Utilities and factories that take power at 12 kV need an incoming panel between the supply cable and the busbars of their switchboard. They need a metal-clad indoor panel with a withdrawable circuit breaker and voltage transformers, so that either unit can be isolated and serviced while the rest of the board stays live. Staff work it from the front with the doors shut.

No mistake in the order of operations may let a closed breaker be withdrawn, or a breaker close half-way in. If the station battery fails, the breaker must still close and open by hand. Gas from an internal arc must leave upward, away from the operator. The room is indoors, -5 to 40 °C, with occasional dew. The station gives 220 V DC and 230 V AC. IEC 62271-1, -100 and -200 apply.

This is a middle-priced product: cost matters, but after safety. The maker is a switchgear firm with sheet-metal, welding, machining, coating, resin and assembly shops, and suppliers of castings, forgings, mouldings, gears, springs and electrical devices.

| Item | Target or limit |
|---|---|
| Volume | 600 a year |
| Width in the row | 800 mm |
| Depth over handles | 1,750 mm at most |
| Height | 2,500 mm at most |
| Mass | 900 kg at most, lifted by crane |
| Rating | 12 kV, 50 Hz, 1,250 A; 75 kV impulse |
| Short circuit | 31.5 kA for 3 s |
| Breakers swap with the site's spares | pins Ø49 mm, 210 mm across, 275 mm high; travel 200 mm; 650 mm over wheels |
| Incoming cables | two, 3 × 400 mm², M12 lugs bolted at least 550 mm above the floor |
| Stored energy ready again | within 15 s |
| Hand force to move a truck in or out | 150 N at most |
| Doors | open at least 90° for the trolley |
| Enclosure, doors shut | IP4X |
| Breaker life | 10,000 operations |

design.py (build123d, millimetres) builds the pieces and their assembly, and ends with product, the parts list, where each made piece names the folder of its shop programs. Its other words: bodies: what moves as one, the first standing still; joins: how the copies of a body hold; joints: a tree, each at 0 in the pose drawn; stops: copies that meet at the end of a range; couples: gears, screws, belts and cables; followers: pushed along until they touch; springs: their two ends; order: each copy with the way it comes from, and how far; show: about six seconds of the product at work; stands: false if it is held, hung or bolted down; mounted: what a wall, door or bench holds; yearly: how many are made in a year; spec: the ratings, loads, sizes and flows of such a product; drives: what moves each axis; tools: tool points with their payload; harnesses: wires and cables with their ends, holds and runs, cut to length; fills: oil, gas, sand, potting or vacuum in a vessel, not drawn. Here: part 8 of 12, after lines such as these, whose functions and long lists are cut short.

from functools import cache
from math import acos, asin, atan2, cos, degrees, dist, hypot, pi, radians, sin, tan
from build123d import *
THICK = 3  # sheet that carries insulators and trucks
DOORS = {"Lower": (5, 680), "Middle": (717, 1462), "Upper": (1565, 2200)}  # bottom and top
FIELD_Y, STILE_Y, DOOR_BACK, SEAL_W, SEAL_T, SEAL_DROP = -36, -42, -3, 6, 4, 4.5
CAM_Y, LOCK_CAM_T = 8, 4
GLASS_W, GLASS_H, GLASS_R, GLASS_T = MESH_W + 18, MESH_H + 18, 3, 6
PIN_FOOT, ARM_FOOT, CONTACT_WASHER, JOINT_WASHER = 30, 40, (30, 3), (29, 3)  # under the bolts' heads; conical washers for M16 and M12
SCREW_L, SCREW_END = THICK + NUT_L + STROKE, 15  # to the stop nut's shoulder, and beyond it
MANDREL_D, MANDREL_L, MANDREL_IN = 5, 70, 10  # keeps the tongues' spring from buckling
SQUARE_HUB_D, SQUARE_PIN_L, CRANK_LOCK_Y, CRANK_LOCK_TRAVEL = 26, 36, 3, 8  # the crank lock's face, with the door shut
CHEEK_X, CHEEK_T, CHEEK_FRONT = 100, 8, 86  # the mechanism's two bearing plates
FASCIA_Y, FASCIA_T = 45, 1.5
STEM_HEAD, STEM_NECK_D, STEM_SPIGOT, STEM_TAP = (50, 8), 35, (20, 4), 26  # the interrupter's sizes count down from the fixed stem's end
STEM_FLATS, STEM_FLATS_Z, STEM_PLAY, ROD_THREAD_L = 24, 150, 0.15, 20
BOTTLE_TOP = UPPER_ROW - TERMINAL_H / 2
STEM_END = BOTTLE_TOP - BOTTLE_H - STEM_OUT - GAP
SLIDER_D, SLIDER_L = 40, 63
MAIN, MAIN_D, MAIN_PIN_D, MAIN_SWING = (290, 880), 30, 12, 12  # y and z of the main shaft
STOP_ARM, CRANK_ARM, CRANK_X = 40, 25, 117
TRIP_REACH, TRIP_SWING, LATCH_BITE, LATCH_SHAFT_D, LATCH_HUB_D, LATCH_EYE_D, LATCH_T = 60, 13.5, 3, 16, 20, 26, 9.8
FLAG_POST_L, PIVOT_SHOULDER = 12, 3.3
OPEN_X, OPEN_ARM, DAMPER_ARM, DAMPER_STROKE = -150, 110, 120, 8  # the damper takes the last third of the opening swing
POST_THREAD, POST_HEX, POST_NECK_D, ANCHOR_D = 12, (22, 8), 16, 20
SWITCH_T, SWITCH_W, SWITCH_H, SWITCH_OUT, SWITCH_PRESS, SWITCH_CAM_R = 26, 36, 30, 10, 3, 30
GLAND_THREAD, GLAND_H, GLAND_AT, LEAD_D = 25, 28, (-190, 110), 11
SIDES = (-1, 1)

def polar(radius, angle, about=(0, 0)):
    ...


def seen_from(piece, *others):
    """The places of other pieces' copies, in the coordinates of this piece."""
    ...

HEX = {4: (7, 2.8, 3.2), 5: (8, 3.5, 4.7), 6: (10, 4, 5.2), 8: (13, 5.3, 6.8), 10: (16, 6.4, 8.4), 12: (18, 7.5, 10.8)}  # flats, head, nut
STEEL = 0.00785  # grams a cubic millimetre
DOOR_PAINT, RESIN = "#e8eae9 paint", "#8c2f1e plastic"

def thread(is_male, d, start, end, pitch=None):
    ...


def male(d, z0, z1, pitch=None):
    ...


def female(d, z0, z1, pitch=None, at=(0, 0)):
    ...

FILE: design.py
def tapped_for(piece, screw, d, start, end, count):
    return [thread(False, d, *[(place * Pos(0, 0, -z)).position for z in (start, end)]) for place in seen_from(piece, screw)[:count]]


def made(material, finish, *names, folder=None, **more):
    return {name: {"folder": folder or name.lower().replace(" ", "_"), "material": material, "finish": finish, **more} for name in names}


def unit(name, material, finish, grams, *threads, **more):
    return {"bought": name, "material": material, "finish": finish, "grams": round(grams, 1), **({"threads": list(threads)} if threads else {}), **more}


def rod_grams(d, length):
    return STEEL * pi * d * d / 4 * length


def blind_rivet(d, length):
    return unit(f"steel blind rivet {d} x {length}, dome, zinc steel", "mild steel", "zinc steel", rod_grams(d, length + d), set=True)


def flange_bolt(d, length):
    return unit(f"hex flange bolt M{d} x {length}, class 8.8, zinc plated, DIN 6921", "steel, class 8.8", "zinc steel", rod_grams(d, length + 3 * d), male(d, 0, -length))


def washer_screw(kind, d, length, washer, thick):
    return unit(f"{kind} M{d} x {length}, class 8.8, with captive conical spring washer {washer} x {thick}, zinc plated", "steel, class 8.8", "zinc steel",
                rod_grams(d, length + 2.5 * d), male(d, 0, thick - length))


def flange_nut(d):
    return unit(f"serrated flange nut M{d}, class 8, zinc plated, DIN 6923", "steel, class 8", "zinc steel", rod_grams(d, 2.5 * d), female(d, 0, d))


def spring_pin(d, length):
    return unit(f"slotted spring pin ISO 8752 {d} x {length}, heavy duty", "spring steel", "blackened steel", 0.6 * rod_grams(d, length))


def weld_stud(d, length):
    return unit(f"weld stud M{d} x {length}, ISO 13918 PT, steel 4.8, copper plated", "mild steel S235", "copper plated steel", rod_grams(d, length), male(d, 2, length))


def shoulder_screw(standard, d, shoulder, size, length):
    return unit(f"shoulder screw {standard} {d} x {shoulder}, M{size}", "alloy steel", "blackened steel", rod_grams(d, shoulder + 2.3 * d), male(size, 0, -length))


def flanged_bush(inside, outside, length):
    grams = rod_grams(outside, length) - rod_grams(inside, length)
    return unit(f"sintered bronze flanged bush {inside} x {outside} x {length}, oiled", "sintered bronze", "bronze", grams)


DAMPER = "oil damper M20 x 1.5 x 79, threaded all along, stroke 8, 26 N m"
MOTOR = "planetary gear motor 56 mm, 220 V DC 90 W, 230 rpm, 2.5 N m"
COIL = "push solenoid 220 V DC 350 W short duty, stroke 12, with return spring"
KEY_LOCK = "quarter-turn key lock 22 x 50 with escutcheon, square 8"
ROUND_LOCK = "quarter-turn lock 22, die-cast body, socket key, T-bar"
DISPLAY = "switchgear display and control unit 220 V DC 15 W, with voltage indicator and hygrostat"
BUTTON = "industrial push button 22 mm, momentary, flush"
LIMIT = "snap-action limit switch, sprung plunger, 2 NO + 2 NC, 220 V DC 2 A"
AUXILIARY = "auxiliary switch, sprung plunger, stroke 14, 1 changeover + 1 NO + 1 NC, 220 V DC 5 A"

PIECES = {
    **made("galvanised steel DX51D", "zinc steel", "Partition", "Left front side", "Right front side", "Left rear side", "Right rear side", "Front floor",
           "Breaker floor", "Control floor", "Control wall", "Rear floor", "Busbar floor", "Busbar wall", "Busbar hatch", "Front roof", "Rear roof", "Relief flap",
           "Duct cover", "Cross rail", "Upper strip", "Lower strip", "Upper strip angle", "Lower strip angle", "End cover", "Insulator rail", "Mounting plate",
           "Rod bracket", "Status frame", "Window frame", "Wire tray", "Riser tray"),
    **made("steel DC01", DOOR_PAINT, *[f"{door} {part}" for door in DOORS for part in ("door field", "hinge stile", "lock stile")], "Rear cover", "Window mesh", "Loom bar"),
    **made("steel DC01", "#55585a paint", "Fascia"),
    **made("steel DC01", "#303234 paint", "Position flag", "Spring flag"),
    **made("mild steel S235", DOOR_PAINT, "Door knuckle", "Catch eye", "Port strap", "Strap fork", "Strap staple", "Port cup", "Lock pusher"),
    **made("mild steel S235", "zinc steel", "Lifting block", "Rail", "Lever stand", "Shutter lever", "Beam", "Beam sleeve", "Tongue",
           "Tongue handle", "Door catch", "Catch lug", "Lock bar", "Foot bar", "Frame side", "Frame back", "Left cheek", "Right cheek", "Spring anchor",
           "Gear plate", "Interlock slide", "VT base", "Button port flap", "Charging port flap", "Port slide", "Latch bar", "Knob stem", "Keeper",
           "Padlock bracket", "Lock cam", "Striker", "Crank lock"),
    **made("mild steel S235", "zinc steel", "Stand boss", "Roller boss", folder="pivot_boss"),
    **made("mild steel S235", "zinc steel", "Flag post", "Interlock post", folder="flag_post"),
    **made("structural steel S355", "zinc steel", "Chassis"),
    **made("cast steel", "zinc steel", "Frame knuckle"),
    **made("cast steel", "blackened steel", "Pole lever", "Drive lever"),
    **made("mild steel S235", "zinc steel", "Damper block", threads=[female(20, 0, 15, 1.5)]),
    **made("mild steel S235", "#c0281e paint", "Breaker shutter", "VT shutter", "Guide boss"),
    **made("free-cutting steel 11SMnPb30", "zinc steel", "Guide rod", "Wheel", "Port knob", "Eccentric", "Switch cam"),
    **made("alloy steel 42CrMo4", "zinc steel", "Hinge rod"),
    **made("steel C45", "blackened steel", "Crank square", "Spring cup", "Rod tail", "Lock finger", "Stop arm",
           "Spur gear", "Pinion", "Freewheel hub"),
    **made("steel C45", "blackened steel", "Lead screw", threads=[male(12, SCREW_L + SCREW_END, SCREW_L)]),
    **made("steel C45", "blackened steel", "Rod stud", threads=[male(12, ROD_THREAD_L - 1, 0)]),
    **made("steel C45", "blackened steel", "Crank", threads=[thread(False, 12, (14, 0, CRANK_ARM), (0, 0, CRANK_ARM))]),
    **made("steel C45", "blackened steel", "Opening lever", threads=[thread(False, 12, (0, -OPEN_ARM, 0), (12, -OPEN_ARM, 0))]),
    **made("alloy steel 42CrMo4", "blackened steel", "Main shaft", "Cam shaft", "Worm shaft", "Closing cam", "Trip latch", "Closing latch"),
    **made("bearing steel 100Cr6", "blackened steel", "Trip shaft", "Closing shaft", "Roller pin", "Stop arm pin"),
    **made("alloy steel 42CrMo4", "blackened steel", "Spring post", threads=[male(12, 0, -POST_THREAD)]),
    **made("spring steel", "blackened steel", "Closing spring", "Opening spring", "Trip spring", "Return spring", "Button spring", "Tongue spring", "Crank lock spring"),
    **made("stainless steel 304", "stainless steel", "Bushing plate", "Finger cage", "Fuse spring"),
    **made("stainless steel 304L", "stainless steel", "Interrupter cap", "Vapour shield"),
    **made("stainless steel 316L", "stainless steel", "Bellows"),
    **made("ceramic Al2O3", "white", "Interrupter ceramic"),
    **made("copper OFHC", "copper", "Fixed stem"),
    **made("copper OFHC", "copper", "Moving stem", threads=[female(12, BOTTLE_TOP - STEM_END, BOTTLE_TOP - STEM_END - STEM_TAP + 3)]),
    **made("copper-chromium contact", "copper", "Arcing contact"),
    **made("aluminium 6061-T6", "aluminium", "Arrester electrode", "Cable cleat"),
    **made("insulation winding", "#c9c08a plastic", "Arrester wrap", "VT former"),
    **made("silicone HTV", "grey rubber", "Arrester"),
    **made("aluminium 5052-H32", "aluminium", "Gland plate"),
    **made("aluminium 5052-H32", "#161618 paint", "Name plate", "Rating plate", "Defeat plate", "Strip tag"),
    **made("cast epoxy", RESIN, "Contact box", "Wall bushing", "CT body", "Sensing insulator", "Pole", "Pull rod", "Arm sleeve", "VT body", "Fuse housing"),
    **made("silicone HTV", "#8c2f1e rubber", "Bushing cap"),
    **made("copper ETP", "tin", "Main busbar", "Short branch", "Middle branch", "Long branch", "CT link", "Through bar", "Cable bar", "VT tap",
           "Earth bar", "Earth riser", "Earth strip"),
    **made("copper ETP", "copper", "CT primary", "Link", "Vee link", "CT long lead", "CT short lead", "VT secondary lead", "VT primary lead", "VT earth lead"),
    **made("copper ETP", "silver", "Fixed contact", "VT fixed contact", "CT pad", "Upper terminal", "Lower terminal", "Contact arm", "Tulip finger", "Earth contact"),
    **made("copper ETP", "silver", "Moving conductor", threads=[male(12, SLIDER_L + ROD_THREAD_L, SLIDER_L), female(12, 0, STEM_TAP - 3)]),
    **made("copper CuCr1Zr", "silver", "VT contact arm", threads=[male(30, 0, -10, 1.5)]),
    **made("brass C360", "brass", "CT insert", "Insulator insert", "Pole insert", "VT insert", "VT top insert", "Housing insert", folder="insert"),
    **made("brass C360", "brass", "CT terminal", "Sensing terminal", "VT terminal", folder="small_insert"),
    **made("brass C360", "brass", "Box insert"),
    **made("brass CC754S", "brass", "Fuse terminal", "Line terminal", threads=[thread(False, 30, (0, 20, 0), (0, 8, 0), 1.5)]),
    **made("brass C360", "brass", "Fuse cap", threads=[male(30, 0, -10, 1.5)]),
    **made("bronze CuSn12", "bronze", "Lead nut", "Worm wheel"),
    **made("acetal (POM)", "white plastic", "Cup guide", "Button guide"),
    **made("PA6 cast", "white plastic", "Stem guide"),
    **made("acetal (POM)", "#c0281e plastic", "Open button"),
    **made("acetal (POM)", "#2e9e44 plastic", "Close button"),
    **made("grain-oriented electrical steel", "dark steel", "CT core", "VT core"),
    **made("copper winding", "copper", "CT winding", "VT secondary", "VT primary"),
    **made("PC", "clear", "Status pane", "Flag pane"),
    "Window glass": unit(f"toughened laminated safety glass {GLASS_W} x {GLASS_H} x {GLASS_T}", "glass", "clear", 410),
    "Shear screw": unit("nylon pan head screw M6 x 10", "PA6", "white plastic", 0.7, male(6, 0, -10)),
    "Roof nut": {"bought": "CLINCH M6"},
    "Cover screw": {"bought": "TAPPING 6.3x13"},
    "Duct rivet": blind_rivet(6.4, 12),
    "Cross rail rivet": blind_rivet(6.4, 12),
    "Angle rivet": blind_rivet(6.4, 12),
    "Strip screw": {"bought": "ISO7380 M6x10"},
    "Lead clip screw": {"bought": "ISO7045 M6x12"},
    "Lead clip": unit("stand-off cable clip 11, screwed", "PA6", "black plastic", 4),
    "Lead clip nut": {"bought": "ISO4032 M6"},
    "Lifting rivet": {**blind_rivet(6.4, 16), "bought": "structural blind rivet 6.4 x 16, locked mandrel, 11 kN in shear, zinc steel"},
    "End cover screw": {"bought": "ISO7380 M5x8"},
    "Bushing plate rivet": blind_rivet(6.4, 12),
    "Partition rivet": blind_rivet(6.4, 16),
    "Side rivet": blind_rivet(6.4, 12),
    "Bearer rivet": blind_rivet(6.4, 12),
    "Floor rivet": blind_rivet(6.4, 12),
    "Busbar floor rivet": blind_rivet(6.4, 12),
    "Control wall rivet": blind_rivet(6.4, 12),
    "Box bolt": flange_bolt(6, 20),
    "Contact bolt": washer_screw("socket cap screw", 16, 65, *CONTACT_WASHER),
    "VT contact bolt": {"bought": "ISO4762 M16x60"},
    "Bushing bolt": flange_bolt(6, 16),
    "Busbar bolt": flange_bolt(12, 50),
    "Tap bolt": flange_bolt(12, 40),
    "Joint nut": unit("hexagon nut M12, class 8, with captive conical spring washer 29 x 3, zinc plated", "steel, class 8", "zinc steel", 28, female(12, 3, 3 + HEX[12][2])),
    "CT bolt": {"bought": "ISO4017 M10x20"},
    "Pad bolt": washer_screw("hexagon bolt", 12, 30, *JOINT_WASHER),
    "Sensing capacitor": unit("ceramic capacitor rod 12 kV 20 pF", "ceramic", "white", 60),
    "Insulator foot bolt": {"bought": "ISO4017 M10x20"},
    "Insulator head bolt": {"bought": "ISO4017 M10x25"},
    "Power cable": unit("three-core XLPE cable 12 kV, 3 x 400 mm2, with heat-shrink termination", "copper and XLPE", "black rubber", 8500),
    "Cable grommet": unit("conical cable grommet 85", "rubber EPDM", "black rubber", 90),
    "Cable lug": unit("compression lug 400 mm2, M12, tinned", "copper", "tin", 490),
    "Gland stud": {"bought": "STUD M6x12"},
    "Cleat bolt": flange_bolt(8, 80),
    "Ring CT pillar": unit("hexagon standoff M6 x 40, 13 across flats, tapped both ends", "steel", "zinc steel", 38, female(6, 0, 40)),
    "Ring CT": unit("core balance current transformer 100/1 A, window 112 x 232", "epoxy, steel and copper", "black plastic", 4800),
    "Ring CT screw": flange_bolt(6, 40),
    "Earth stud": {"bought": "STUD M8x30"},
    "Earth nut": flange_nut(8),
    "Earth port plug": unit("snap-in hole plug 45, for 2 mm sheet, flame retardant", "PA6", "black plastic", 5),
    "Earth strip stud": {"bought": "STUD M6x20"},
    "Riser bolt": {"bought": "ISO4017 M8x30"},
    "Heater": unit("anti-condensation heater 230 V 100 W with thermostat and thermal fuse", "aluminium", "aluminium", 300),
    "Heater rivet": blind_rivet(6.4, 12),
    "Rail stud": {"bought": "STUD M6x12"},
    "Rail nut": flange_nut(6),
    "Lever pivot": shoulder_screw("ISO 7379", 10, 6, 8, 13),
    "Shutter pin": shoulder_screw("ISO 7379", 10, 6, 8, 13),
    "Shutter pin nut": {"bought": "ISO7040 M8"},
    "Bracket bolt": flange_bolt(6, 10),
    "Axle": shoulder_screw("ISO 7379", 10, 16, 8, 13),
    "Axle nut": {"bought": "ISO7040 M8"},
    "Stop nut": unit("prevailing torque flange nut M12, class 8, zinc plated, DIN 6927", "steel, class 8", "zinc steel", 22, female(12, 0, 12)),
    "Lead nut screw": {"bought": "ISO7380 M8x16"},
    "Earth contact bolt": flange_bolt(6, 10),
    "Screw bush": flanged_bush(14, 20, 14),
    "Square pin": spring_pin(5, SQUARE_PIN_L),
    "Tongue screw": shoulder_screw("DIN 923", 8, 10.3, 6, 9),
    "Catch pivot": shoulder_screw("DIN 923", 8, 3.3, 6, 9),
    "Foot bolt": flange_bolt(12, 16),
    "Roller screw": shoulder_screw("ISO 7379", 10, 10, 8, 13),
    "Shutter roller": unit("hardened roller 10 x 19 x 9.8", "bearing steel 100Cr6", "steel", 16),
    "Pole bolt": {"bought": "ISO4017 M10x20"},
    "Bottle bolt": {"bought": "ISO4762 M12x40"},  # tightened to 28 N m only: the brazed copper is soft
    "Sliding contact": unit("louvred contact band 12 wide for a 40 pin, 900 A, silvered", "beryllium copper", "silver", 4, flexible=True),
    "Contact spring": unit("die spring extra heavy duty, hole 32, rod 16, 51 long, 230 N/mm", "spring steel", "yellow paint", 125),
    "Garter spring": unit("garter spring 6 x 1.2, ring 60, stainless", "stainless steel 304", "stainless steel", 21),  # 27 N on each finger
    "Main bush": flanged_bush(30, 38, 20),
    "Cup pin": {"bought": "ISO2338 10x60"},
    "Main shaft pin": spring_pin(MAIN_PIN_D, 50),
    "Cam roller": unit("needle track roller 10 x 30 x 15", "bearing steel 100Cr6", "steel", 64),
    "Latch roller": unit("needle track roller RSTO 6, 10 x 19 x 9.8", "bearing steel 100Cr6", "steel", 13),
    "Flag screw": {"bought": "ISO7045 M4x10"},
    "Damper": unit(DAMPER, "steel", "blackened steel", 130, male(20, 10, 89, 1.5)),
    "Damper rod": unit(DAMPER, "steel", "chrome", 20),
    "Damper nut": unit("thin nut M20 x 1.5", "steel", "blackened steel", 9, female(20, 0, 6, 1.5)),
    "Cam bush": flanged_bush(25, 32, 20),
    "Cam shaft pin": spring_pin(6, 40),
    "Freewheel": unit("sprag freewheel 40 x 80 x 22 with keyways in both rings, 325 N m", "bearing steel 100Cr6", "steel", 500),
    "Freewheel key": unit("parallel key DIN 6885-3 A 10 x 6 x 20", "steel C45", "steel", 8.4),
    "Worm bush": flanged_bush(14, 20, 14),
    "Gear plate screw": {"bought": "ISO4762 M5x14"},
    "Charging motor": unit(MOTOR, "steel and copper", "black paint", 1500, *[female(5, 0, -10, at=polar(22, 45 + 90 * k)) for k in range(4)]),
    "Motor shaft": unit(MOTOR, "steel", "steel", 40),
    "Gear pin": spring_pin(4, 24),
    "Flag pivot": shoulder_screw("DIN 923", 8, PIVOT_SHOULDER, 6, 9),
    "Latch bearing": unit("drawn cup needle bearing HK1612, 16 x 22 x 12", "bearing steel 100Cr6", "steel", 12),
    "Latch pin": spring_pin(4, LATCH_EYE_D),
    "Return arm": spring_pin(4, 40),
    "Latch spacer": unit("spacer sleeve 16 x 22 x 3.8", "brass", "brass", 5.7),
    "Interlock pin": spring_pin(4, 40),
    "Interlock screw": shoulder_screw("DIN 923", 8, PIVOT_SHOULDER, 6, 9),
    "Stop pin": {"bought": "ISO2338 5x20"},
    "Hook pin": unit("round head grooved pin 3 x 25", "steel", "zinc steel", 1.6),
    "Spring mandrel": spring_pin(MANDREL_D, MANDREL_L),
    "Release coil": unit(COIL, "steel and copper", "zinc steel", 330, *tapped_for("Release coil", "Coil screw", 4, CHEEK_T, 17, 2)),
    "Coil plunger": unit(COIL, "steel", "steel", 40),
    "Coil screw": {"bought": "ISO4762 M4x14"},
    "Fascia screw": {"bought": "ISO7380 M5x8"},
    "Guide screw": {"bought": "ISO7380 M5x12"},
    "Button clip": {"bought": "DIN6799 6"},
    "Counter": unit("operations counter, 5 digits, 220 V DC", "ABS", "black plastic", 40, *tapped_for("Counter", "Counter screw", 3, FASCIA_T, FASCIA_T + 5, 2)),
    "Counter screw": {"bought": "ISO7045 M3x6"},
    "Fuse": unit("voltage transformer fuse 12 kV 0.5 A 50 kA, 25 x 195", "porcelain", "white", 200),
    "Varistor column": unit("five matched zinc oxide varistor discs 40 x 28, 17 kV, 5 kA", "ceramic ZnO varistor", "#4a5a4e plastic", 970),
    "VT base bolt": {"bought": "ISO4017 M10x20"},
    "VT link bolt": {"bought": "ISO4017 M10x20"},
    "Arrester stud": unit("threaded stud M10 x 30, DIN 976, stainless", "stainless steel 304", "stainless steel", 15, male(10, 0, 30)),
    "VT garter spring": unit("garter spring 4 x 0.7, ring 36, stainless", "stainless steel 304", "stainless steel", 5),  # 15 N on each finger
    "Device rail": unit("DIN rail 35 x 7.5, slotted, 500 long", "steel", "zinc steel", 160),
    "Trunking": unit("slotted wiring duct 40 x 60, 540 long", "PVC", "grey plastic", 190),
    "Protection relay": unit("feeder protection relay 220 V DC 15 W, 5 A and 100 V inputs", "steel and electronics", "dark grey paint", 2200),
    "Panel screw": {"bought": "TAPPING 4.2x9.5"},
    "Rail terminal": unit("rail terminal 4 mm2 32 A", "PA6", "grey plastic", 8.7),
    "Earth terminal": unit("rail earth terminal 4 mm2, clamped to the rail", "PA6", "#9acd32 plastic", 14),
    "Miniature breaker": unit("circuit breaker 2-pole C6, 250 V DC, 400 V AC", "PA6", "white plastic", 235),
    "Interface relay": unit("interface relay 220 V DC 6 A", "PA6", "green plastic", 29),
    "Anti-pump relay": unit("anti-pumping relay module 220 V DC 6 A, self-holding, with blocking diode", "PA6", "grey plastic", 32),
    "End stop": unit("rail end stop 8", "PA6", "grey plastic", 7),
    "Control socket": unit("multipole panel socket, 58 poles, 250 V 10 A", "aluminium and PC", "grey paint", 220),
    "Control plug": unit("multipole plug with hood, 58 poles, 250 V 10 A", "aluminium and PC", "grey paint", 320),
    "Socket screw": {"bought": "TAPPING 4.2x9.5"},
    "Knuckle screw": {"bought": "ISO4762 M6x14"},
    "Key lock": unit(KEY_LOCK, "zinc", "black plastic", 130, male(22, 0, -20, 1.5)),
    "Key lock plug": unit(KEY_LOCK, "brass", "dark chrome", 55, female(5, STILE_Y - CAM_Y - LOCK_CAM_T, STILE_Y - CAM_Y + 7)),
    "Key lock nut": unit("panel nut M22 x 1.5", "steel", "zinc steel", 9, female(22, 0, 5, 1.5)),
    "Lock cam screw": {"bought": "ISO7045 M5x10"},
    "Round lock": unit(ROUND_LOCK, "zinc", "black plastic", 48, male(22, 0, -13, 1.5)),
    "Round lock bolt": unit(ROUND_LOCK, "steel", "dark chrome", 32),
    "Display": unit(DISPLAY, "ABS and electronics", "#e4e4ea plastic", 1600),
    "Small screen": unit(DISPLAY, "glass", "#18181a plastic", 20),
    "Large screen": unit(DISPLAY, "glass", "#3e3e41 plastic", 40),
    "Display keypad": unit(DISPLAY, "ABS", "#2a1c1e plastic", 3),
    "Display light guide": unit(DISPLAY, "PC", "#6c6c70 plastic", 4),
    "Green lamp": unit(DISPLAY, "PC", "#2e9e44 plastic", 0.2),
    "Red lamp": unit(DISPLAY, "PC", "#b81424 plastic", 0.2),
    "Display rocker": unit(DISPLAY, "PA6", "black plastic", 8),
    "Display selector": unit(DISPLAY, "zinc", "chrome", 70),
    "Display clamp": unit("mounting collar for a 262 x 172 cut-out", "PA6", "black plastic", 58),
    "Push button": unit(BUTTON, "zinc", "dark chrome", 25, male(22, 0, -13, 1)),
    "Push button cap": unit(BUTTON, "PC", "#f0a800 plastic", 3),
    "Push button block": unit("contact block 1 NO + 1 NC with carrier, 250 V 6 A", "PA6", "black plastic", 28),
    "Push button nut": unit("panel nut M22 x 1", "PA6", "black plastic", 2, female(22, 0, 6, 1)),
    "Tag holder": unit("self-adhesive tag holder 56 x 23", "ABS", "#2c2e3a plastic", 4),
    "Tag card": unit("tag card 46 x 12", "card", "#f2df4a plastic", 0.4),
    "Plate rivet": blind_rivet(3.2, 6),
    "Port flap screw": {"bought": "ISO7045 M4x10"},
    "Status stud": weld_stud(6, 12),
    "Window stud": weld_stud(6, 16),
    "Window nut": {"bought": "ISO4032 M6"},
    "Slide stud": weld_stud(6, 12),
    "Slide sleeve": unit("spacer sleeve 7.6 x 10 x 3.4", "steel", "zinc steel", 1),
    "Slide nut": flange_nut(6),
    "Ball knob": unit("ball knob DIN 319 32, M8", "bakelite", "#d81e28 plastic", 22, female(8, 0, 15)),
    "Keeper screw": {"bought": "ISO4762 M5x12"},
    "Padlock bracket screw": {"bought": "ISO7045 M4x10"},
    "Padlock bracket nut": {"bought": "ISO4032 M4"},
    "Catch eye screw": {"bought": "ISO7045 M6x6"},
    "Defeat screw": {"bought": "ISO7045 M5x6"},
    "Defeat nut": {"bought": "CLINCH M5"},
    "Strap pin": spring_pin(3, 36),
    "Lower door seal": unit("self-adhesive EPDM foam tape 6 x 4, 1.45 m, and 10.5 x 4, 0.8 m", "foam", "light grey rubber", 13),
    "Middle door seal": unit("self-adhesive EPDM foam tape 6 x 4, 2.3 m", "foam", "light grey rubber", 10),
    "Upper door seal": unit("self-adhesive EPDM foam tape 6 x 4, 2.18 m", "foam", "light grey rubber", 10),
    "Limit switch": unit(LIMIT, "PA6-GF30", "black plastic", 35, *tapped_for("Limit switch", "Position switch screw", 4, THICK, 20, 2)),
    "Limit plunger": unit(LIMIT, "steel", "steel", 5),
    "Auxiliary switch": unit(AUXILIARY, "PA6-GF30", "black plastic", 80, *[thread(False, 4, *[(x, s * 12, SWITCH_OUT + 12) for x in (-SWITCH_T / 2, -1)]) for s in SIDES]),
    "Auxiliary plunger": unit(AUXILIARY, "steel", "steel", 10),
    "Position switch screw": {"bought": "ISO7045 M4x12"},
    "Cheek switch screw": {"bought": "ISO4762 M4x16"},
    "Hole plug": unit("snap-in hole plug 32, for 4 mm plate", "PA6", "black plastic", 3),
    "Terminal screw": {"bought": "ISO7045 M5x10"},
    "Tray rivet": blind_rivet(4.8, 8),
    "Grommet": unit("open wiring grommet 43 x 32, groove 38 x 2", "rubber EPDM", "black rubber", 4.5),
    "Partition grommet": unit("open wiring grommet 43 x 32, groove 38 x 3", "rubber EPDM", "black rubber", 4.9),
    "Deck grommet": unit("open wiring grommet 21 x 8, groove 16 x 3", "rubber EPDM", "black rubber", 2.2),
    "Floor bush": unit("push-in strain relief grommet for a 30 mm hole, grips 16 to 18", "rubber EPDM", "black rubber", 14),
    "Lead gland": unit("cable gland M25 x 1.5, for 11 to 17", "PA6", "black plastic", 18, male(GLAND_THREAD, 0, -8, 1.5)),
    "Braid stud": weld_stud(6, 12),
    "Post stud": {"bought": "STUD M6x12"},
    "Braid nut": flange_nut(6),
}
